**Floor stand for a small studio loudspeaker**

**Who and why**
- Home and project studios that have no room for a loudspeaker on the desk. The stand carries one cabinet at the ear height of a seated listener. Most buyers take two.

**The cabinet**
- Up to 15 kg, 180 to 230 mm wide, at least 180 mm deep.
- It has no mounting threads and may not be drilled or marked. It must not slide off when brushed against.

**Setting up**
- Underside of the cabinet anywhere from 950 to 1,050 mm above the floor, with at least 300 mm of travel in all for low sofas and high stools. No steps.
- The cabinet can be aimed in any horizontal direction.
- Height, width and aim are set and locked by hand, without tools. Height is set before the cabinet goes on.

**Standing**
- Indoors, on hard floors and thick carpet, without rocking.
- Takes up 5 mm of unevenness in the floor.
- Fits a floor space of 370 x 330 mm beside a desk.
- At most 8 kg, so that one person can carry it.

**Look**
- Mainly black. Surfaces that slide in daily use must not wear to bare metal where it shows.

**Business**
- 20,000 stands a year, at a middle price.
- We make metal stands and furniture. Casting and moulding tools must be plain two-part tools, with no loose cores or side slides.
- Final assembly is by hand, with spanners and adhesive. No welding or machining at the bench.

The designer's answer:

**What the loads are**

A 15 kg cabinet weighs 147 N. I design for 150 N, 75 N on each side. The load that bends the pole is a sideways push, and the largest one possible is the push that tips the stand, so I need the footprint first.

**Three feet or four**

Four spikes at the edges of a 370 x 330 mm base, in 48 mm bosses, stand 322 x 282 mm apart. If one hangs 1 mm clear of the floor, the stand rocks about a diagonal 212 mm from that spike, and a cabinet 1.19 m up sways 1189/212 = 5.6 mm. Three spikes always touch. I take three, 285 mm apart, with the pole at their centre.

This costs stability. The tipping edge lies 82 mm from the pole, against 141 mm with four. With 15 kg on the pads at full height, the common centre of mass is about 0.99 m up, so the stand tips at atan(82/992) = 4.7 degrees. Four spikes under a base of the same weight would give about 8. The brief sets no tilt figure, but this is the design's weakest point.

Mass low down helps. The base is cast iron with a 12 mm deck: 44,200 mm² x 12 mm x 7.2 g/cm³ is 3.8 kg before its edge is rounded, and with skirt and bosses the base comes to about 5 kg. Stretching the same triangle to the full 370 mm adds about 1 kg, which breaks the 8 kg limit, and gains less than one degree.

The two-part tool rules out a core, so the pocket underneath is open, 10 mm deep with 2 degrees of draft, and the mould parts level with its ceiling. The corner bosses are solid, 30 mm high and tapped M8. They would freeze last, so their undersides are flat to take a chill. The first casting should be sectioned there.

Each spike has 20 mm of stem in its boss. Screwed out 8 mm it still has 12 mm, one and a half diameters. A thin nut locks it from below. A brass disc closes each hole on top.

**A pole without steps**

Pins through holes would give steps. A thumbscrew on the sliding tube would dent its coat where it shows. I grip the tube all round with a split nylon collet in a 6 degree cone, closed by a hand-turned collar.

The tubes are steel, 25 x 1.2 mm outside and 20 x 1.5 mm inside. Over an edge of the triangle, the tipping push is 22.3 kg x 9.81 x 82/1339 = 13 N at the cabinet's centre, taken 150 mm above the pads. Straight toward a spike the lever is twice as long, so it takes 27 N. At the collet that makes 16 N m. Even at the inner tube's cross holes, where the section modulus drops to about 220 mm³, this is 73 MPa. At the outer tube's foot it is 34 N m on 510 mm³, or 67 MPa. Mild steel yields at 235 MPa.

Stock tubes do not nest closely, so nylon half shells, 0.9 mm thick, are pegged to the inner tube in two pairs. The lower pair guides the tube's foot. The upper pair runs against the collet at full height and keeps the tube from being pulled out. At that point 330 mm of tube is still inside. With 0.8 mm of play in the shells before coating, the pads rock up to 0.6 mm each way.

The collar is die-cast zinc with an M30 x 1.5 thread. Behind a lip it holds the collet's flange, so one turn back draws the collet 1.4 mm out of its cone. A loose steel ring between the two keeps the collar from turning the collet. I estimate a grip of at least 250 N at 2 N m, against 164 N of cabinet, head and tube. That must be tested, also after the nylon has crept. There is no safety pin: with the collet alone, undoing the collar under load would drop the cabinet. So a split nylon ring, clamped by hand round the inner tube, rests on the collar and holds the 164 N as well. At 1 N m its M6 lever pulls with about 830 N. Pressed on two sides of the tube, with a friction of 0.15, that holds 2 x 0.15 x 830 = 250 N, to be tested like the collet. To set the height, both are loosened, and the ring is clamped again where it lies on the collar. Its 15 mm come off the travel.

**Holding cabinets of different widths**

A flat plate lets the cabinet slide off. A plate with fixed side lips for 230 mm leaves 25 mm free on each side of a 180 mm cabinet. So I use two sliding jaws: a ledge under each lower edge, with an upright beside it. They are 2 mm bent steel, 130 mm deep. Plated steel could mark the cabinet's sides, so 2 mm of rubber lines each upright, which takes 4 mm off the opening.

Each jaw is welded to a 16 mm square tube that slides in a 20 mm one. With both arms in one line, each would have only half of the 100 mm sleeve, and its 50 mm of travel would take it right out. So two full-length sleeves lie side by side, and each arm keeps 50 mm inside when fully out. The worst section is the slotted one at the locking stud: 75 N x 91 mm on about 250 mm³ is 27 MPa.

The stud comes up through a threaded saddle plate, the sleeve's floor and the arm's slot, and presses the arm's roof against the sleeve's roof. The slot's ends stop the travel. A 0.6 mm nylon liner under the arm leaves 0.4 mm of height for the scatter of raw tube. Slackened, the arms sink and the cabinet rests on a centre pad, so the jaws slide in under it nearly unloaded. Locked, their rubber pads stand 0.2 mm above the centre pad and carry the cabinet. Rubber can scatter by as much, so the tolerances of the pads' thickness have still to be worked out.

Paint would rub off in so close a fit. Arms and jaws are therefore black zinc plated after welding; the pole and the welded head are powder coated.

**Aiming**

The saddle rests on the inner tube's end, and a 50 mm socket welded beneath it takes the bending. A front knob presses an M6 stud against the tube. At 1 N m that is about 830 N, and with a friction of 0.15 on both sides of the tube it resists 2.5 N m of turning. The stud will mark the coat, but inside the socket.

**Making and assembling**

At 20,000 a year the collet, shells and liners earn moulds, the jaws and saddle earn press dies, and the spikes and pole foot are cold headed. Tubes are sawn and drilled in jigs. The bush that carries the cone is turned from thick tube, thread and cone in one chucking. The three knobs are moulded over standard M6 bolts. Nuts, washers, the pole bolt, the split ring with its lever, the tether's strap and plate and the arms' end plugs are bought.

Pole, head and arms arrive welded and finished. Spikes and discs go on the base, and the pole is bolted on from below with one M10. The inner tube with its shells drops in, then the collar with thrust ring and collet screws on, and the split ring slides down onto it. The head is set on top and locked. Centre pad, liners, arms and width knobs follow.

**Check against the brief**

- 15 kg: strength met by calculation at 150 N, against a yield of 235 MPa: with the cabinet centred, 73 MPa in the pole and 27 MPa in the arms, or 55 MPa with all the weight on one arm. The collet's hold is to be tested.
- Cabinet width: met, 156 to 256 mm between the rubber linings. Depth: met, the jaws are 130 mm deep.
- Not sliding off: sideways, the uprights stand 31 mm above the pads. Fore and aft only friction holds the cabinet; to be tested.
- Not drilled: met. Not marked: to be tested; the cabinet touches only rubber, below and at its sides.
- Height: met. The pads go from 867 to 1,189 mm, a travel of 322 mm without steps. Holding force of collet and ring, each alone: to be tested.
- Aim: met, a full turn.
- Locking by hand: to be tested, above all the smooth collar.
- No rocking: met on hard floors with three spikes. On thick carpet: to be tested; where the 17 mm cones don't reach the floor, the spikes must be longer. Each 2 mm tip bears 22.3 x 9.81/3 = 73 N, or 23 MPa, which can dent a wooden floor: plates to go under the spikes must be added, and aren't in the model yet. Levelling: met, 8 mm.
- Floor space: met, 333 x 295 mm with three spikes, 370 x 330 mm with four. Mass: met, about 7.3 kg with three spikes; a four-spike base may weigh 5.7 kg at most.
- Mainly black: met; only the brass discs and the nickel-plated spikes with their nuts show bright metal. Wear of the black finish: to be tested.
- Two-part tools: met; the grooves in the collar are turned afterwards.
- Bench assembly: met, with spanners and adhesive; all welding and turning is done before.
- Price: not costed; parts, tools and labour must be added up before release.

The weak spots are my own trades. At full height the stand tips at 17 degrees empty, 6.6 with a 5 kg cabinet and 4.7 with 15 kg. It belongs on a level floor, out of people's way, and the instructions must say so. Stability is missed: 10 degrees are usual for audio equipment. So low an angle calls for the four-spike base, though its shape has to be worked out, as a full 12 mm deck would weigh 10.5 kg, and every spike must be screwed down to bear or it rocks.

Its 8 degrees would still fall short of the 10, so a tether comes in the box: a webbing strap, drawn tight round the outer tube under the collar, and a plate to screw to the wall. The stand then takes harder pushes than the 27 N that would tip it. The inner tube yields at its cross holes at 27 x 235/73 = 87 N; the outer tube, at the strap, is then at 87 N x 649 mm on 510 mm³, or 111 MPa. The strap pulls with (87 x 1339 - 22.3 x 9.81 x 82)/690 = 143 N, and I choose strap and plate for 500 N. The tether keeps the stand from falling away from the wall, but hardly from falling along it. That stays open: two straps, spread to either side, have to be worked out, and the client must be asked whether the stand may be fixed to a wall at all.

The model below still has three spikes and no tether. The four-spike base, the tether and the plates under the spikes must be in it before release.

design.py (build123d, millimetres) builds the pieces and their assembly, and ends with product, the parts list, where each made piece names the folder of its shop programs. Its other words: bodies: what moves as one, the first standing still; joins: how the copies of a body hold; joints: a tree, each at 0 in the pose drawn; after: joints that move first; holds_by: the pair that keeps a setting, or hand, or load; lifts_off: kept on by its weight, or free to be pulled out; lifted: off the floor for this move; stops: copies that meet at the end of a range; order: each copy with the way it comes from, and how far; show: about six seconds of the product at work; comes_out: pulls right out; carries: the load of its use; yearly: how many are made in a year; spec: the ratings, loads, sizes and flows of such a product.

FILE: design.py
"""Floor stand for a studio monitor: spiked cast base, telescoping pole, side-clamping cradle."""
from math import cos, radians, sin, sqrt, tan

from build123d import *


RATED, TALLEST = 150, 1220

# Base
SPIKE_SPACING = 285
BASE_Z = 26  # room under the base
BASE_H, BASE_EDGE, BASE_ROUND = 22, 10, 12  # the sides lie BASE_EDGE outside the spikes
POCKET, SKIRT, BASE_FILLET, BASE_DRAFT = 10, 10, 3, 2  # shallow pocket under a heavy deck
BOSS_D, BOSS_H, BOSS_ROUND = 48, 30, 2
HUB_HOLE, SPOT_D = 11, 22  # for the pole bolt and its washer
SEAT_D, SEAT_DEEP = 38, 1.5  # spot face for the pole
DISC_D, DISC_T, DISC_ROUND, DISC_SEAT, DISC_SUNK = 37, 1.5, 0.4, 39, 1
SPIKE_D, SPIKE_TIP, SPIKE_CONE, SPIKE_HEAD, SPIKE_L = 9.5, 2, 17, 20, 46
SPIKE_AF = 10  # hexagon for a 10 mm spanner, which holds the spike against its lock nut
SPIKE_M, SPIKE_PITCH, SPIKE_WIRE = 8, 1.25, 7.1  # M8-6g stem, good for 8 mm of levelling
NUT_AF, NUT_H = 13, 4  # ISO 4035 M8

# Pole
FOOT_AF, FOOT_D, FOOT_FACE, FOOT_H, FOOT_CHAMFER = 32, 36.5, 31.5, 8.5, 1.5  # hexagon for a 32 mm spanner
FOOT_SPIGOT = 12  # inside the tube
BOLT_M, BOLT_L, BOLT_AF, BOLT_HEAD = 10, 30, 16, 6.4  # ISO 4017
WASHER_D, WASHER_BORE, WASHER_T = 20, 10.5, 2  # ISO 7089
LOCK_D, LOCK_BORE, LOCK_T = 18.1, 10.2, 2.2  # DIN 127 B
OUTER_D, OUTER_WALL, OUTER_L = 25, 1.2, 664
INNER_D, INNER_WALL = 20, 1.5
FINGER_GAP = 30  # left between socket and catch ring when the inner tube stands on the foot
SHELL_L, SHELL_WALL, SHELL_GAP, SHELL_FROM = 30, 0.9, 4, 5  # a pair guides the tube's foot, a pair is the pull-out stop
PEG_HOLE, PEG_D, PEG_CORE, PEG_LEAD = 6, 5.7, 3, 0.3  # the peg slips into the coated hole
FOOT_PLAY, BUSH_PLAY = 0.4, 0.2  # in and over the outer tube, before welding

# Clutch; heights count from the collar's lower rim
COLLAR_D, COLLAR_TOP_D, COLLAR_H, COLLAR_ROUND = 38, 34, 45, 2
COLLAR_WALL, COLLAR_HOLE, COLLAR_LEAD, COLLAR_STOCK = 2.5, 21, 2, 0.3
CLUTCH_M, CLUTCH_PITCH, THREAD_FROM, THREAD_TO = 30, 1.5, 16, 34  # M30 x 1.5, 6H on 6g, greased
CLUTCH_MINOR, THREAD_PLAY, RELIEF_D, RELIEF_W = 28.5, 0.08, 30.5, 3
LIP_D, LIP_PLAY, GROOVE_D = 27, 0.1, 28.6  # the lip under the collet's flange draws it out of the cone
BUSH_FROM, BUSH_SEAT, BUSH_TO, BUSH_NECK, BUSH_LEAD = 4, 18, 34, 28, 0.5
COLLET_TIP, COLLET_H, COLLET_SLIT, COLLET_GRIP, CONE = 23, 19, 4, 0.08, 6
FLANGE_D, FLANGE_T, FLANGE_LEAD = 28, 2, 0.6
GATE_FLAT = 0.8  # on the flange, opposite the slit: keeps the gate's vestige clear of the collar
RING_D, RING_BORE, RING_T = 26.5, 20.6, 1.5
CATCH_D, CATCH_H, CATCH_SLIT = 40, 15, 2  # clamped on the inner tube, holds the load if the collar is undone
LEVER_L, LEVER_W, LEVER_T, LEVER_OUT = 36, 10, 5, 1

# Head
HEAD_Z = 938  # underside of the saddle
SOCKET_D, SOCKET_WALL, SOCKET_L, SOCKET_KNOB = 25, 2.2, 50, 11
WELD_NUT_AF, WELD_NUT_H, PILOT_D, PILOT_H = 11, 5, 8, 0.7  # DIN 929 M6
NUT_SEAT, NUT_SEAT_D = 11.3, 14  # spot face for the weld nut, from the socket's axis
SLEEVE, SLEEVE_WALL, SLEEVE_L, SLEEVE_R = 20, 1.5, 100, 3
SADDLE_W, SADDLE_T, SADDLE_R, SADDLE_COLLAR, KNOB_X = 41, 4, 2, 1.2, 39
ARM, ARM_WALL, ARM_R, ARM_L = 16, 1.5, 2, 129
ARM_TRAVEL, SLOT_W, SLEEVE_HOLE = 50, 7, 10  # the stud's way through arm and sleeve
LINER_W, LINER_L, LINER_T = 13.6, 99, 0.6  # leaves the arm play in height for raw tubes, yet little roll when slack
LINER_PLAY = 0.2  # of its peg in the sleeve's hole
OPENING, LEFT_IN, RIGHT_IN = 260, 10, 1  # greatest width between the bare uprights, and how far each jaw is pushed in
JAW_T, JAW_BEND, JAW_LEDGE, JAW_H, JAW_L, JAW_R = 2, 2, 29, 35, 130, 6
DIE_PILOT = 6  # pilot holes of saddle and jaws, over socket and arms
PAD_W, PAD_L, PAD_T, PAD_RAMP, PAD_EDGE = 24, 122, 1.7, 6, 0.6  # the ramp runs in under the cabinet
SIDE_T, SIDE_BARE = 2, 2  # rubber on the uprights, up to a bare strip along their top
CENTRE_W, CENTRE_L, CENTRE_T, CENTRE_R = 34, 98, 2, 3  # bears the cabinet until the knobs lift the jaws' pads against it
PLUG_HEAD, PLUG_DEEP, PLUG_SKIN, PLUG_RIB, PLUG_GRIP = 3, 11, 1.2, 0.9, 0.08  # ribbed shank
KNOB_D, KNOB_UNDER, KNOB_RIM, KNOB_DOME, KNOB_ROUND = 26, 3, 6, 1.5, 1.5
FLUTES, FLUTE_D, FLUTE_DEEP = 24, 2.4, 0.4
KNOB_HUB, KNOB_WALL, KNOB_FILLET = 16, 2.5, 0.8  # cored from the stud's side
STUD_M, STUD_PITCH, STUD_AF, STUD_HEAD = 6, 1, 10, 4  # ISO 4017
LONG_STUD, SHORT_STUD = 30, 16
DRAFT = 1  # mouldings

CORNER_R = SPIKE_SPACING / sqrt(3)
CORNERS = [(CORNER_R * cos(radians(a)), CORNER_R * sin(radians(a))) for a in (-90, 30, 150)]
BASE_SIDE = CORNER_R / 2 + BASE_EDGE
HUB_Z = POCKET + SEAT_DEEP
OUTER_BORE = OUTER_D - 2 * OUTER_WALL
FOOT_Z = BASE_Z + BASE_H - SEAT_DEEP
FOOT_PIN = (OUTER_BORE - FOOT_PLAY) / 2
FOOT_PROFILE = [(0, 0), (FOOT_D / 2, 0), (FOOT_D / 2, FOOT_H - FOOT_CHAMFER), (FOOT_FACE / 2, FOOT_H),
                (FOOT_PIN, FOOT_H), (FOOT_PIN, FOOT_H + FOOT_SPIGOT), (0, FOOT_H + FOOT_SPIGOT)]
COLLAR_Z = FOOT_Z + FOOT_H + OUTER_L - BUSH_SEAT
ROOF_AT = COLLAR_H - COLLAR_WALL
RING_AT = ROOF_AT - RING_T
COLLET_AT = RING_AT - COLLET_H
COLLET_CONE = COLLET_H - FLANGE_T
LIP_FROM, LIP_TO = THREAD_TO + RELIEF_W, RING_AT - FLANGE_T - LIP_PLAY
BUSH_MOUTH = COLLET_TIP + 2 * (BUSH_TO - COLLET_AT) * tan(radians(CONE))
BUSH_THROAT = COLLET_AT - (COLLET_TIP - OUTER_BORE) / 2 / tan(radians(CONE))
SLEEVE_Z = HEAD_Z + SADDLE_T + SLEEVE / 2
ARM_Z = SLEEVE_Z + (SLEEVE - ARM) / 2 - SLEEVE_WALL  # locked: the stud presses the arm against the sleeve's roof
HEIGHT = ARM_Z + ARM / 2 + JAW_H
RISE = TALLEST - HEIGHT
DROP = HEAD_Z - SOCKET_L - COLLAR_Z - COLLAR_H - CATCH_H - FINGER_GAP
INNER_Z = FOOT_Z + FOOT_H + FOOT_SPIGOT + DROP
INNER_L = HEAD_Z - INNER_Z
PEGS = [SHELL_FROM + SHELL_L / 2, COLLAR_Z + COLLET_AT - RISE - INNER_Z - SHELL_L / 2]
JAW_X = OPENING / 2 + JAW_T
SLOT_X = KNOB_X + (SLOT_W - STUD_M) / 2 - (JAW_X - PLUG_HEAD)  # inner centre, from the arm's outer end
SLOT_L = ARM_TRAVEL - (SLOT_W - STUD_M)
PAD_X = -(JAW_LEDGE + JAW_T + JAW_BEND) / 2
PAD_SECTION = [(-PAD_W / 2, 0), (PAD_W / 2, 0), (PAD_W / 2, PAD_T), (PAD_RAMP - PAD_W / 2, PAD_T), (-PAD_W / 2, PAD_EDGE)]
UP = (Align.CENTER, Align.CENTER, Align.MIN)
DOWN = (Align.CENTER, Align.CENTER, Align.MAX)


def lean(height, angle=DRAFT):
    return height * tan(radians(angle))


def hexagon(across_flats):
    return RegularPolygon(across_flats / 2, 6, major_radius=False)


def thread(male, d, pitch, start, end, at=(0, 0)):
    return {"male": male, "d": d, "pitch": pitch, "from": [*at, start], "to": [*at, end]}


def turns(engaged, pitch):
    """The range of a screw, until it is off its thread."""
    return [0, 360 * (engaged / pitch + 1)]


def make_base_half(plate, boss, roll=0):
    """The outside on one side of the parting: a triangle with a boss at each corner."""
    with BuildPart() as half:
        with BuildSketch():
            RegularPolygon(BASE_SIDE, 3, major_radius=False, rotation=-90)
        extrude(amount=plate, taper=BASE_DRAFT)
        if roll:
            fillet(half.edges().group_by(Axis.Z)[-1], roll)
        with Locations(*CORNERS):
            Cone(BOSS_D / 2, BOSS_D / 2 - lean(boss, BASE_DRAFT), boss, align=UP)
        fillet(half.edges(Select.NEW).filter_by_position(Axis.Z, 1, boss - 1), BASE_FILLET)
        fillet(half.edges().group_by(Axis.Z)[-1], BOSS_ROUND)
    return half.part


def make_casting():
    """Parted level with the pocket's ceiling, so that it needs no core; deck and solid bosses are the stand's ballast."""
    upper, lower = make_base_half(BASE_H - POCKET, BOSS_H - POCKET, BASE_ROUND), mirror(make_base_half(POCKET, POCKET), Plane.XY)
    with BuildPart() as body:
        with Locations((0, 0, POCKET)):
            add([upper, lower])
        with BuildSketch(Plane.XY.offset(BOSS_H)), Locations(*CORNERS):
            Circle(DISC_SEAT / 2 + lean(DISC_SUNK, 3 * BASE_DRAFT))
        extrude(amount=-DISC_SUNK, taper=3 * BASE_DRAFT, mode=Mode.SUBTRACT)
        with BuildSketch() as pocket:
            RegularPolygon(BASE_SIDE - SKIRT, 3, major_radius=False, rotation=-90)
            fillet(pocket.vertices(), BOSS_D / 2)
        extrude(amount=POCKET, taper=BASE_DRAFT, mode=Mode.SUBTRACT)
        fillet(body.faces(Select.LAST).sort_by(Axis.Z)[-1].edges(), BASE_FILLET)
    return body.part


def make_base():
    """The pole stands on the triangle's centre, so that the three spikes share the load."""
    casting = make_casting()
    with BuildPart() as base:
        add(casting)
        with Locations(*CORNERS):
            Hole(SPIKE_M / 2)
        with Locations((0, 0, BASE_H)):
            CounterBoreHole(HUB_HOLE / 2, SEAT_D / 2, SEAT_DEEP)
        Cylinder(SPOT_D / 2, HUB_Z, align=UP, mode=Mode.SUBTRACT)
    return base.part


def make_disc():
    with BuildPart() as disc:
        Cylinder(DISC_D / 2, DISC_T, align=UP)
        fillet(disc.edges().sort_by(Axis.Z)[-1], DISC_ROUND)
    return disc.part


def make_spike():
    with BuildPart() as spike:
        Cone(SPIKE_TIP / 2, SPIKE_D / 2, SPIKE_CONE, align=UP)
        with BuildSketch(Plane.XY.offset(SPIKE_CONE)):
            hexagon(SPIKE_AF)
        extrude(amount=SPIKE_HEAD - SPIKE_CONE)
        with Locations((0, 0, SPIKE_L)):
            Cylinder(SPIKE_WIRE / 2, SPIKE_L - SPIKE_HEAD, align=DOWN)
            Cylinder(SPIKE_M / 2, SPIKE_L - SPIKE_HEAD - SPIKE_PITCH, align=DOWN)
    return spike.part


def make_foot():
    with BuildPart() as foot:
        with BuildSketch():
            hexagon(FOOT_AF)
        extrude(amount=FOOT_H + FOOT_SPIGOT)
        with BuildSketch(Plane.XZ):
            Polygon(*FOOT_PROFILE, align=None)
        revolve(mode=Mode.INTERSECT)
        Hole(BOLT_M / 2)
    return foot.part


def make_ring(outside, bore, height):
    with BuildPart() as ring:
        Cylinder(outside / 2, height, align=UP)
        Hole(bore / 2)
    return ring.part


def make_outer_tube():
    return make_ring(OUTER_D, OUTER_BORE, OUTER_L)


def make_inner_tube():
    with BuildPart() as tube:
        add(make_ring(INNER_D, INNER_D - 2 * INNER_WALL, INNER_L))
        with Locations(*[Plane.YZ.shift_origin((0, 0, z)) for z in PEGS]):
            Hole(PEG_HOLE / 2)
    return tube.part


def make_guide_shell():
    """A half shell, pegged to the inner tube and shut in by the outer one. Origin on the tube's axis, level with the peg."""
    with BuildPart() as shell:
        Cylinder(INNER_D / 2 + SHELL_WALL, SHELL_L)
        chamfer(shell.edges().filter_by(GeomType.CIRCLE), PEG_LEAD)
        Hole(INNER_D / 2)
        split(bisect_by=Plane.YZ.offset(SHELL_GAP / 2))
        with Locations(Plane.YZ.offset(INNER_D / 2 - INNER_WALL - PEG_LEAD)):
            Cylinder(PEG_D / 2, PEG_LEAD + INNER_WALL + SHELL_WALL / 2, align=UP)
            chamfer(shell.edges(Select.LAST).sort_by(Axis.X)[0], PEG_LEAD)
            Hole(PEG_CORE / 2)
    return shell.part


def make_clutch_bush():
    socket, neck, crest = (OUTER_D + BUSH_PLAY) / 2, BUSH_NECK / 2, CLUTCH_M / 2
    with BuildPart() as bush:
        with BuildSketch(Plane.XZ):
            Polygon((socket, BUSH_FROM), (neck, BUSH_FROM), (neck, THREAD_FROM), (crest, THREAD_FROM + crest - neck),
                    (crest, BUSH_TO - crest + neck), (neck, BUSH_TO), (BUSH_MOUTH / 2, BUSH_TO),
                    (OUTER_BORE / 2, BUSH_THROAT), (OUTER_BORE / 2, BUSH_SEAT + BUSH_LEAD), (OUTER_BORE / 2 + BUSH_LEAD, BUSH_SEAT),
                    (socket, BUSH_SEAT), align=None)
        revolve()
    return bush.part


def make_collet():
    """Drawn a little closer than the tube."""
    bore, flange, seated = (INNER_D - COLLET_GRIP) / 2, FLANGE_D / 2, BUSH_TO - COLLET_AT
    with BuildPart() as collet:
        with BuildSketch(Plane.XZ):
            Polygon((bore, 0), (COLLET_TIP / 2, 0), (COLLET_TIP / 2 + lean(COLLET_CONE, CONE), COLLET_CONE), (flange, COLLET_CONE),
                    (flange, COLLET_H - 2 * FLANGE_LEAD), (flange - FLANGE_LEAD, COLLET_H),
                    (bore + lean(COLLET_H - seated, 2 * DRAFT), COLLET_H), (bore, seated), align=None)
        revolve()
        with BuildSketch(Plane.XY.offset(COLLET_CONE)), Locations((bore, 0)):
            Rectangle(bore, COLLET_SLIT)
        extrude(amount=COLLET_H, both=True, taper=-DRAFT, mode=Mode.SUBTRACT)
        split(bisect_by=Plane.YZ.offset(GATE_FLAT - flange))
    return collet.part


def make_thrust_ring():
    return make_ring(RING_D, RING_BORE, RING_T)


def make_collar_casting():
    skirt, step = COLLAR_D / 2 - COLLAR_WALL, THREAD_FROM - COLLAR_LEAD
    bore, lip, shoulder, roof = (size - COLLAR_STOCK for size in (CLUTCH_MINOR / 2, LIP_D / 2, LIP_FROM, ROOF_AT))
    with BuildPart() as collar:
        Cone(COLLAR_D / 2, COLLAR_TOP_D / 2, COLLAR_H, align=UP)
        fillet(collar.edges().sort_by(Axis.Z)[-1], COLLAR_ROUND)
        with BuildSketch(Plane.XZ) as inside:
            Polygon((0, 0), (skirt, 0), (skirt - lean(step, 2 * DRAFT), step), (bore, THREAD_FROM),
                    (bore - lean(shoulder - THREAD_FROM), shoulder - COLLAR_STOCK), (lip, shoulder),
                    (lip - lean(roof - shoulder, 2 * DRAFT), roof), (COLLAR_HOLE / 2 + lean(COLLAR_WALL, 3 * DRAFT), roof),
                    (COLLAR_HOLE / 2, COLLAR_H), (0, COLLAR_H), align=None)
            fillet(inside.vertices().sort_by_distance((lip, roof))[0], COLLAR_WALL / 5)
        revolve(mode=Mode.SUBTRACT)
    return collar.part


def make_collar():
    """Thread, relief, lip and seat for the thrust ring, and the groove for the collet's flange."""
    casting = make_collar_casting()
    with BuildPart() as collar:
        add(casting)
        for size, start, end in ((CLUTCH_M, 0, THREAD_TO), (RELIEF_D, THREAD_TO, LIP_FROM), (LIP_D, LIP_FROM, ROOF_AT), (GROOVE_D, LIP_TO, RING_AT)):
            with Locations((0, 0, start)):
                Cylinder(size / 2, end - start, align=UP, mode=Mode.SUBTRACT)
    return collar.part


def make_catch_ring():
    """Bought; drawn clamped on the tube."""
    with BuildPart() as ring:
        add(make_ring(CATCH_D, INNER_D, CATCH_H))
        with Locations((CATCH_D / 2 + LEVER_OUT, CATCH_SLIT, 0)):
            Box(LEVER_T, LEVER_L, LEVER_W, align=(Align.MAX, Align.MIN, Align.MIN))
        Box(CATCH_D, CATCH_SLIT, CATCH_H, align=(Align.MIN, Align.CENTER, Align.MIN), mode=Mode.SUBTRACT)
    return ring.part


def make_socket():
    with BuildPart() as socket:
        add(make_ring(SOCKET_D, SOCKET_D - 2 * SOCKET_WALL, SOCKET_L))
        with BuildSketch(Plane.XZ), Locations((0, SOCKET_KNOB)):
            Circle(PILOT_D / 2)
        extrude(amount=SOCKET_D, mode=Mode.SUBTRACT)
        with BuildSketch(Plane.XZ.offset(NUT_SEAT)), Locations((0, SOCKET_KNOB)):
            Circle(NUT_SEAT_D / 2)
        extrude(amount=SOCKET_WALL, mode=Mode.SUBTRACT)
    return socket.part


def make_saddle():
    with BuildPart() as saddle:
        with BuildSketch():
            RectangleRounded(SLEEVE_L, SADDLE_W, SADDLE_R)
        extrude(amount=SADDLE_T)
        Hole(DIE_PILOT / 2)
        with Locations((KNOB_X, SLEEVE / 2), (-KNOB_X, -SLEEVE / 2)):
            Cylinder((STUD_M + SADDLE_T) / 2, SADDLE_COLLAR, align=DOWN)  # drawn collars, tapped
            Hole(STUD_M / 2)
    return saddle.part


def make_square_tube(size, wall, radius, start, length):
    with BuildPart() as tube:
        with BuildSketch(Plane.YZ.offset(start)):
            RectangleRounded(size, size, radius)
            RectangleRounded(size - 2 * wall, size - 2 * wall, radius - wall, mode=Mode.SUBTRACT)
        extrude(amount=length)
    return tube.part


def make_sleeve():
    with BuildPart() as sleeve:
        add(make_square_tube(SLEEVE, SLEEVE_WALL, SLEEVE_R, -SLEEVE_L / 2, SLEEVE_L))
        with Locations((KNOB_X, 0)):
            Cylinder(SLEEVE_HOLE / 2, SLEEVE, align=DOWN, mode=Mode.SUBTRACT)
    return sleeve.part


def make_liner():
    """The arm slides on it; its hollow peg lies in the sleeve's hole, round the stud."""
    with BuildPart() as liner:
        with BuildSketch():
            RectangleRounded(LINER_L, LINER_W, ARM_R)
        extrude(amount=LINER_T)
        with Locations((KNOB_X, 0)):
            Cylinder((SLEEVE_HOLE - LINER_PLAY) / 2, SLEEVE_WALL - LINER_PLAY, align=DOWN)
            Hole(SLOT_W / 2)
    return liner.part


def make_arm():
    with BuildPart() as arm:
        add(make_square_tube(ARM, ARM_WALL, ARM_R, -ARM_L, ARM_L))
        with BuildSketch(), Locations((SLOT_X + SLOT_L / 2, 0)):
            SlotCenterToCenter(SLOT_L, SLOT_W)
        extrude(amount=-ARM, mode=Mode.SUBTRACT)
    return arm.part


def make_jaw():
    """Origin under the middle of the upright's outer face."""
    with BuildPart() as jaw:
        with BuildSketch(Plane.XZ) as angle:
            Polygon((-JAW_LEDGE, 0), (0, 0), (0, JAW_H), (-JAW_T, JAW_H), (-JAW_T, JAW_T), (-JAW_LEDGE, JAW_T), align=None)
            fillet(angle.vertices().sort_by_distance((0, 0))[0], JAW_BEND + JAW_T)
            fillet(angle.vertices().sort_by_distance((-JAW_T, JAW_T))[0], JAW_BEND)
        extrude(amount=JAW_L / 2, both=True)
        fillet(jaw.edges().filter_by(Axis.X).group_by(Axis.Z)[-1] + jaw.edges().filter_by(Axis.Z).group_by(Axis.X)[0], JAW_R)
        with Locations((PAD_X, SLEEVE / 2)):
            Hole(DIE_PILOT / 2)
    return jaw.part


def make_pad():
    with BuildPart() as pad:
        with BuildSketch(Plane.XZ):
            Polygon(*PAD_SECTION, align=None)
        extrude(amount=PAD_L / 2, both=True)
    return pad.part


def make_side_pad():
    """Lines the upright from its bend upwards."""
    with BuildPart() as pad:
        Box(SIDE_T, PAD_L, JAW_H - SIDE_BARE - JAW_T - JAW_BEND, align=(Align.MAX, Align.CENTER, Align.MIN))
    return pad.part


def make_centre_pad():
    with BuildPart() as pad:
        with BuildSketch():
            RectangleRounded(CENTRE_L, CENTRE_W, CENTRE_R)
        extrude(amount=CENTRE_T)
    return pad.part

def make_knob():
    """Origin under the head of the stud, which it is moulded over."""
    rim, hub, core = KNOB_D / 2, KNOB_HUB / 2, KNOB_RIM - KNOB_WALL
    draft = lean(KNOB_UNDER + KNOB_RIM)
    with BuildPart() as knob:
        with BuildSketch(Plane.XZ) as half:
            with BuildLine():
                edge = Polyline((0, KNOB_RIM + KNOB_DOME), (0, -KNOB_UNDER), (hub, -KNOB_UNDER), (hub + draft, core),
                                (rim - KNOB_WALL - draft, core), (rim - KNOB_WALL, -KNOB_UNDER), (rim, -KNOB_UNDER),
                                (rim - draft, KNOB_RIM), (rim - KNOB_WALL, KNOB_RIM))
                TangentArc(edge @ 0, edge @ 1, tangent=(1, 0))
            make_face()
            fillet(half.vertices().sort_by(Axis.X)[-2:], KNOB_ROUND)
            fillet(half.vertices().filter_by_position(Axis.Y, core - 0.1, core + 0.1), KNOB_FILLET)
        revolve()
        with Locations((0, 0, -KNOB_UNDER)), PolarLocations(rim + FLUTE_D / 2 - FLUTE_DEEP, FLUTES, 180 / FLUTES):
            Cone(FLUTE_D / 2, FLUTE_D / 2 + draft, KNOB_UNDER + KNOB_RIM, align=UP, mode=Mode.SUBTRACT)
        add(make_stud(LONG_STUD), mode=Mode.SUBTRACT)
    return knob.part


def make_hex_bolt(size, length, across_flats, head):
    with BuildPart() as bolt:
        with BuildSketch():
            hexagon(across_flats)
        extrude(amount=head)
        Cylinder(size / 2, length, align=DOWN)
    return bolt.part


def make_stud(length):
    return make_hex_bolt(STUD_M, length, STUD_AF, STUD_HEAD)


def make_nut(size, across_flats, height, pilot=0):
    with BuildPart() as nut:
        with BuildSketch():
            hexagon(across_flats)
        extrude(amount=height)
        if pilot:
            Cylinder(pilot / 2, PILOT_H, align=DOWN)
        Hole(size / 2)
    return nut.part


def make_end_plug():
    """Ribbed plug for 16 mm square tube; the tube's end lies on z = 0."""
    with BuildPart() as plug:
        with BuildSketch():
            RectangleRounded(ARM, ARM, ARM_R)
        extrude(amount=PLUG_HEAD)
        fillet(plug.edges().group_by(Axis.Z)[-1], PLUG_SKIN)
        bore = ARM - 2 * ARM_WALL
        Box(bore - 2 * PLUG_SKIN, bore - 2 * PLUG_SKIN, PLUG_DEEP, align=DOWN)
        with BuildSketch(*[Plane.XY.offset(-PLUG_DEEP * k / 5) for k in range(1, 5)]):
            RectangleRounded(bore + PLUG_GRIP, bore + PLUG_GRIP, ARM_R - ARM_WALL + PLUG_GRIP / 2)
        extrude(amount=PLUG_RIB)
        Box(bore - 4 * PLUG_SKIN, bore - 4 * PLUG_SKIN, PLUG_DEEP, align=DOWN, mode=Mode.SUBTRACT)
    return plug.part


# Places of the copies
SIDES = [Rot(0, 0, turn) for turn in (180, 0)]  # left and in front, right and behind
JAWS = [side * Pos(JAW_X - pushed, 0, ARM_Z) for side, pushed in zip(SIDES, (LEFT_IN, RIGHT_IN))]
WIDTH_KNOBS = [side * Pos(KNOB_X, SLEEVE / 2, ARM_Z + ARM / 2 - ARM_WALL - LONG_STUD) * Rot(180, 0, 0) for side in SIDES]

FRONT = Pos(0, 0, HEAD_Z - SOCKET_L + SOCKET_KNOB) * Rot(90, 0, 0)
FRONT_KNOB = FRONT * Pos(0, 0, INNER_D / 2 + SHORT_STUD)
HANDS = [(1, "left", -1, LEFT_IN), (2, "right", 1, RIGHT_IN)]
ABOVE, BELOW, AHEAD = [0, 0, 1], [0, 0, -1], [0, -1, 0]

if __name__ == "__main__":
    spike, disc, knob, shell = make_spike(), make_disc(), make_knob(), make_guide_shell()
    sleeve, arm, jaw, pad, plug = make_sleeve(), make_arm(), make_jaw(), make_pad(), make_end_plug()
    side_pad = make_side_pad()
    liner, lock_nut, long_stud = make_liner(), make_nut(SPIKE_M, NUT_AF, NUT_H), make_stud(LONG_STUD)
    under_hub = Pos(0, 0, BASE_Z + HUB_Z) * Rot(180, 0, 0)
    assembly = Compound(children=[
        Pos(0, 0, BASE_Z) * make_base(),  # Base-1
        *[Pos(x, y) * spike for x, y in CORNERS],  # Spike
        *[Pos(x, y, BASE_Z - NUT_H) * lock_nut for x, y in CORNERS],  # Lock nut
        *[Pos(x, y, BASE_Z + BOSS_H - DISC_SUNK) * disc for x, y in CORNERS],  # Trim disc
        under_hub * make_ring(WASHER_D, WASHER_BORE, WASHER_T),  # Washer-1
        under_hub * Pos(0, 0, WASHER_T) * make_ring(LOCK_D, LOCK_BORE, LOCK_T),  # Lock washer-1
        under_hub * Pos(0, 0, WASHER_T + LOCK_T) * make_hex_bolt(BOLT_M, BOLT_L, BOLT_AF, BOLT_HEAD),  # Pole bolt-1
        Pos(0, 0, FOOT_Z) * Rot(0, 0, 30) * make_foot(),  # Pole foot-1
        Pos(0, 0, FOOT_Z + FOOT_H) * make_outer_tube(),  # Outer tube-1
        Pos(0, 0, COLLAR_Z) * make_clutch_bush(),  # Clutch bush-1
        Pos(0, 0, COLLAR_Z + COLLET_AT) * Rot(0, 0, 90) * make_collet(),  # Collet-1
        Pos(0, 0, COLLAR_Z + RING_AT) * make_thrust_ring(),  # Thrust ring-1
        Pos(0, 0, COLLAR_Z) * make_collar(),  # Collar-1
        Pos(0, 0, COLLAR_Z + COLLAR_H) * make_catch_ring(),  # Catch ring-1
        Pos(0, 0, INNER_Z) * make_inner_tube(),  # Inner tube-1
        *[Pos(0, 0, INNER_Z + z) * Rot(0, 0, turn) * shell for z in PEGS for turn in (0, 180)],  # Guide shell
        Pos(0, 0, HEAD_Z - SOCKET_L) * make_socket(),  # Socket-1
        FRONT * Pos(0, 0, NUT_SEAT) * Rot(0, 0, 30) * make_nut(STUD_M, WELD_NUT_AF, WELD_NUT_H, PILOT_D),  # Weld nut-1
        Pos(0, 0, HEAD_Z) * make_saddle(),  # Saddle-1
        *[side * Pos(0, SLEEVE / 2, SLEEVE_Z) * sleeve for side in SIDES],  # Sleeve
        *[side * Pos(0, SLEEVE / 2, SLEEVE_Z - SLEEVE / 2 + SLEEVE_WALL) * liner for side in SIDES],  # Liner
        Pos(0, 0, SLEEVE_Z + SLEEVE / 2) * make_centre_pad(),  # Centre pad-1
        *[at * Pos(-PLUG_HEAD, SLEEVE / 2) * arm for at in JAWS],  # Arm
        *[at * Pos(-PLUG_HEAD, SLEEVE / 2) * Rot(0, 90, 0) * plug for at in JAWS],  # End plug
        *[at * Pos(0, 0, ARM / 2) * jaw for at in JAWS],  # Jaw
        *[at * Pos(PAD_X, 0, ARM / 2 + JAW_T) * pad for at in JAWS],  # Pad
        *[at * Pos(-JAW_T, 0, ARM / 2 + JAW_T + JAW_BEND) * side_pad for at in JAWS],  # Side pad
        *[at * knob for at in (*WIDTH_KNOBS, FRONT_KNOB)],  # Knob
        *[at * long_stud for at in WIDTH_KNOBS],  # Long stud
        FRONT_KNOB * make_stud(SHORT_STUD),  # Short stud-1
    ])

product = {
    "name": "Studio monitor stand",
    "yearly": 20000,
    "pieces": {
        "Base": {"folder": "base", "material": "cast iron", "finish": "black paint",
                 "threads": [thread(False, SPIKE_M, SPIKE_PITCH, 0, BOSS_H - DISC_SUNK, at) for at in CORNERS]},
        "Spike": {"folder": "spike", "material": "cold-heading steel C10C", "finish": "nickel",
                  "threads": [thread(True, SPIKE_M, SPIKE_PITCH, SPIKE_HEAD + SPIKE_PITCH, SPIKE_L)]},
        "Trim disc": {"folder": "trim_disc", "material": "brass C260", "finish": "brass"},
        "Pole foot": {"folder": "pole_foot", "material": "cold-heading steel C10C", "finish": "black paint"},
        "Outer tube": {"folder": "outer_tube", "material": "mild steel S235", "finish": "black paint"},
        "Clutch bush": {"folder": "clutch_bush", "material": "mild steel S235", "finish": "black paint",
                        "threads": [thread(True, CLUTCH_M, CLUTCH_PITCH, THREAD_FROM, BUSH_TO)]},
        "Collet": {"folder": "collet", "material": "PA6", "finish": "black plastic"},
        "Thrust ring": {"folder": "thrust_ring", "material": "steel DC01", "finish": "zinc steel"},
        "Collar": {"folder": "collar", "material": "zinc", "finish": "black paint",
                   "threads": [thread(False, CLUTCH_M, CLUTCH_PITCH, THREAD_FROM, THREAD_TO)]},
        "Inner tube": {"folder": "inner_tube", "material": "mild steel S235", "finish": "black paint"},
        "Guide shell": {"folder": "guide_shell", "material": "PA6", "finish": "black plastic"},
        "Socket": {"folder": "socket", "material": "mild steel S235", "finish": "black paint"},
        "Saddle": {"folder": "saddle", "material": "mild steel S235", "finish": "black paint"},
        "Sleeve": {"folder": "sleeve", "material": "mild steel S235", "finish": "black paint"},
        "Liner": {"folder": "liner", "material": "PA6", "finish": "black plastic"},
        "Arm": {"folder": "arm", "material": "mild steel S235", "finish": "black zinc"},
        "Jaw": {"folder": "jaw", "material": "mild steel S235", "finish": "black zinc"},
        "Pad": {"folder": "pad", "material": "rubber", "finish": "black rubber"},
        "Side pad": {"folder": "side_pad", "material": "rubber", "finish": "black rubber"},
        "Centre pad": {"folder": "centre_pad", "material": "rubber", "finish": "black rubber"},
        "Knob": {"folder": "knob", "material": "PA6-GF30", "finish": "black plastic"},
        "Long stud": {"bought": "ISO4017 M6x30", "finish": "blackened steel"},
        "Short stud": {"bought": "ISO4017 M6x16", "finish": "blackened steel"},
        "Lock nut": {"bought": "ISO4035 M8"},
        "Pole bolt": {"bought": "ISO4017 M10x30"},
        "Catch ring": {"bought": "split shaft collar 20 x 40 x 15, nylon, with M6 clamping lever", "material": "PA6", "finish": "black plastic", "grams": 50},
        "Washer": {"bought": "ISO7089 M10"},
        "Lock washer": {"bought": "spring lock washer M10, DIN 127 B, 10.2 x 18.1 x 2.2", "material": "zinc steel", "finish": "zinc steel", "grams": 2.6},
        "Weld nut": {"bought": "hexagon weld nut M6, DIN 929, unplated", "material": "mild steel S235", "finish": "black paint", "grams": 3,
                     "threads": [thread(False, STUD_M, STUD_PITCH, -PILOT_H, WELD_NUT_H)]},
        "End plug": {"bought": "tube end plug or cap, plug for tube 16 x 16 x 1-2", "material": "polyethylene", "finish": "black plastic", "grams": 1.3},
    },
    "bodies": {
        "frame": ["Base-1"],
        "collar": ["Collar-1", "Thrust ring-1", "Collet-1"],  # the collet rises and falls with the collar, but need not turn with it
        "inner tube": ["Inner tube-1", *[f"Guide shell-{n}" for n in (1, 2, 3, 4)]],
        "catch ring": ["Catch ring-1"],
        "head": ["Saddle-1", "Socket-1", "Weld nut-1", "Sleeve-1", "Sleeve-2", "Liner-1", "Liner-2", "Centre pad-1"],
        "front knob": ["Knob-3", "Short stud-1"],
        **{f"{hand} jaw": [f"Arm-{n}", f"Jaw-{n}", f"Pad-{n}", f"Side pad-{n}", f"End plug-{n}"] for n, hand, _, _ in HANDS},
        **{f"{hand} knob": [f"Knob-{n}", f"Long stud-{n}"] for n, hand, _, _ in HANDS},
        **{f"spike {n}": [f"Spike-{n}", f"Lock nut-{n}"] for n in (1, 2, 3)},  # the nut turns on its own to free and lock
    },
    "joins": [  # all welds are MIG; the sleeves have a seam along each outer edge and one in the groove between them
        ["Sleeve-1", "Sleeve-2", "weld"], ["Collet-1", "Collar-1", "snap"],
        ["Pole foot-1", "Outer tube-1", "weld"], ["Clutch bush-1", "Outer tube-1", "weld"],
        ["Socket-1", "Saddle-1", "weld"], ["Weld nut-1", "Socket-1", "weld"], ["Knob-3", "Short stud-1", "overmould"],
        *[[f"Trim disc-{n}", "Base-1", "glue"] for n in (1, 2, 3)],
        *[join for n in (1, 2) for join in (
            [f"Sleeve-{n}", "Saddle-1", "weld"], [f"Jaw-{n}", f"Arm-{n}", "weld"], [f"Pad-{n}", f"Jaw-{n}", "glue"], [f"Side pad-{n}", f"Jaw-{n}", "glue"],
            [f"End plug-{n}", f"Arm-{n}", "press"], [f"Knob-{n}", f"Long stud-{n}", "overmould"], ["Centre pad-1", f"Sleeve-{n}", "glue"])],
    ],
    "joints": [
        {"name": "collar", "type": "screw", "on": "frame", "moves": "collar", "at": [0, 0, COLLAR_Z], "axis": ABOVE,
         "pitch": CLUTCH_PITCH, "range": turns(BUSH_TO - THREAD_FROM, CLUTCH_PITCH), "comes_out": True},
        {"name": "height", "type": "turn-slide", "on": "frame", "moves": "inner tube", "at": [0, 0, COLLAR_Z], "axis": ABOVE,
         "range": [-DROP, RISE + CLUTCH_PITCH], "after": {"collar": 360}, "holds_by": ["Collet-1", "Inner tube-1"]},
        # loosened by its own lever, it stays on the collar while the tube slides through
        {"name": "catch ring", "type": "turn-slide", "on": "collar", "moves": "catch ring", "at": [0, 0, COLLAR_Z + COLLAR_H], "axis": ABOVE,
         "range": [0, DROP + FINGER_GAP], "holds_by": ["Catch ring-1", "Inner tube-1"]},
        {"name": "swivel", "type": "hinge", "on": "inner tube", "moves": "head", "at": [0, 0, HEAD_Z], "axis": ABOVE,
         "after": {"front knob": 360}, "lifts_off": True, "holds_by": ["Short stud-1", "Inner tube-1"]},
        {"name": "front knob", "type": "screw", "on": "head", "moves": "front knob", "at": FRONT_KNOB.position, "axis": AHEAD,
         "pitch": STUD_PITCH, "range": turns(NUT_SEAT - INNER_D / 2 + WELD_NUT_H, STUD_PITCH), "comes_out": True},
        *[{"name": f"{hand} knob", "type": "screw", "on": "head", "moves": f"{hand} knob", "at": WIDTH_KNOBS[n - 1].position, "axis": BELOW,
           "pitch": STUD_PITCH, "range": turns(SADDLE_COLLAR + SADDLE_T + SLEEVE - SLEEVE_WALL - ARM_WALL, STUD_PITCH), "comes_out": True} for n, hand, _, _ in HANDS],
        *[{"name": f"{hand} jaw", "type": "slide", "on": "head", "moves": f"{hand} jaw", "at": [way * KNOB_X, way * SLEEVE / 2, ARM_Z],
           "axis": [way, 0, 0], "range": [pushed - ARM_TRAVEL, pushed], "after": {f"{hand} knob": 360},
           "holds_by": [f"Long stud-{n}", f"Arm-{n}"]} for n, hand, way, pushed in HANDS],
        # in levelling a spike stays on the floor and raises its corner; the stand is lifted only to take it out
        *[{"name": f"spike {n}", "type": "screw", "on": "frame", "moves": f"spike {n}", "at": [*at, BASE_Z], "axis": BELOW, "pitch": SPIKE_PITCH,
           "range": turns(SPIKE_L - BASE_Z, SPIKE_PITCH), "comes_out": True, "lifted": True} for n, at in enumerate(CORNERS, 1)],
    ],
    "stops": [
        {"joint": "height.slide", "at": RISE + CLUTCH_PITCH, "between": ["Guide shell-3", "Collet-1"]},
        {"joint": "height.slide", "at": -DROP, "between": ["Inner tube-1", "Pole foot-1"]},
        {"joint": "catch ring.slide", "at": 0, "between": ["Catch ring-1", "Collar-1"]},
        {"joint": "catch ring.slide", "at": DROP + FINGER_GAP, "between": ["Catch ring-1", "Socket-1"]},
        *[{"joint": f"{hand} jaw", "at": end, "between": [f"Arm-{n}", f"Long stud-{n}"]}
          for n, hand, _, pushed in HANDS for end in (pushed - ARM_TRAVEL, pushed)],
    ],
    "order": [
        {"group": "pole", "steps": [
            {"put": ["Outer tube-1"]},
            {"put": ["Pole foot-1"], "from": BELOW, "travel": 30},
            {"put": ["Clutch bush-1"], "from": ABOVE, "travel": 30}]},
        {"group": "head", "steps": [
            {"put": ["Saddle-1"]},
            {"put": ["Sleeve-1"], "from": ABOVE, "travel": 20},
            {"put": ["Sleeve-2"], "from": ABOVE, "travel": 30},
            {"put": ["Socket-1"], "from": BELOW, "travel": 20},
            {"put": ["Weld nut-1"], "from": AHEAD, "travel": 20}]},
        *[{"group": f"{hand} jaw", "steps": [
            {"put": [f"Arm-{n}"]},
            {"put": [f"Jaw-{n}"], "from": ABOVE, "travel": 20},
            {"put": [f"End plug-{n}"], "from": [way, 0, 0], "travel": 20},
            {"put": [f"Pad-{n}"], "from": ABOVE, "travel": 40},
            {"put": [f"Side pad-{n}"], "from": [-way, 0, 0], "travel": 20}]} for n, hand, way, _ in HANDS],
        # each knob is moulded round its stud and not pushed on
        *[{"group": f"knob {n}", "steps": [{"put": [stud]}, {"put": [f"Knob-{n}"], "from": way, "travel": 15}]}
          for n, stud, way in ((1, "Long stud-1", BELOW), (2, "Long stud-2", BELOW), (3, "Short stud-1", AHEAD))],
        *[{"group": f"spike {n}", "steps": [{"put": [f"Spike-{n}"]}, {"put": [f"Lock nut-{n}"], "from": ABOVE, "travel": 30}]} for n in (1, 2, 3)],
        {"group": "inner tube", "steps": [
            {"put": ["Inner tube-1"]},
            {"put": ["Guide shell-1", "Guide shell-3"], "from": [1, 0, 0], "travel": 15},
            {"put": ["Guide shell-2", "Guide shell-4"], "from": [-1, 0, 0], "travel": 15}]},
        {"group": "collar", "steps": [
            {"put": ["Collar-1"]},
            *[{"put": [piece], "from": BELOW, "travel": 50} for piece in ("Thrust ring-1", "Collet-1")]]},
        {"put": ["Base-1"]},
        *[{"put": [f"@spike {n}"], "from": BELOW, "travel": 30} for n in (1, 2, 3)],
        {"put": ["Trim disc-1", "Trim disc-2", "Trim disc-3"], "from": ABOVE, "travel": 20},
        {"put": ["@pole"], "from": ABOVE, "travel": 30},
        *[{"put": [piece], "from": BELOW, "travel": 45} for piece in ("Washer-1", "Lock washer-1", "Pole bolt-1")],
        {"put": ["@inner tube"], "from": ABOVE, "travel": 590},
        {"put": ["@collar"], "from": ABOVE, "travel": 250},
        {"put": ["Catch ring-1"], "from": ABOVE, "travel": 250},
        {"put": ["@head"], "from": ABOVE, "travel": 60},
        {"put": ["@knob 3"], "from": AHEAD, "travel": 20},
        {"put": ["Centre pad-1"], "from": ABOVE, "travel": 20},
        *[{"put": [f"Liner-{n}"], "path": [[0, 0, 2], [way * 110, 0, 0]]} for n, _, way, _ in HANDS],
        *[{"put": [f"@{hand} jaw"], "from": [way, 0, 0], "travel": 70} for _, hand, way, _ in HANDS],
        *[{"put": [f"@knob {n}"], "from": BELOW, "travel": 30} for n in (1, 2)],
    ],
    "show": [
        {"move": {"collar": 360}, "seconds": 0.6},
        {"move": {"height.slide": RISE}, "seconds": 1.2},
        {"move": {"collar": 0, "left knob": 360, "right knob": 360}, "seconds": 0.6},
        {"move": {"left jaw": LEFT_IN - ARM_TRAVEL, "right jaw": RIGHT_IN - ARM_TRAVEL}, "seconds": 1.2},
        {"move": {"left knob": 0, "right knob": 0, "front knob": 360}, "seconds": 0.6},
        {"move": {"swivel": 45}, "seconds": 1.2},
        {"move": {"front knob": 0}, "seconds": 0.6},
    ],
    # The rating is one of strength. On this small footprint, at full height, it tips at 17 degrees empty, at 6.6 with 5 kg and
    # at 4.7 (a push of 13 N) with 15 kg: it belongs on a level floor, out of people's way. The height is set unloaded.
    "carries": [{"on": ["Pad-1", "Pad-2"], "newtons": RATED}],
    "spec": {
        "size": [333, 295, HEIGHT], "grams": 7270,
        "loads": [{"on": f"Pad-{n}", "newtons": RATED / 2, "way": BELOW} for n in (1, 2)],
    },
}
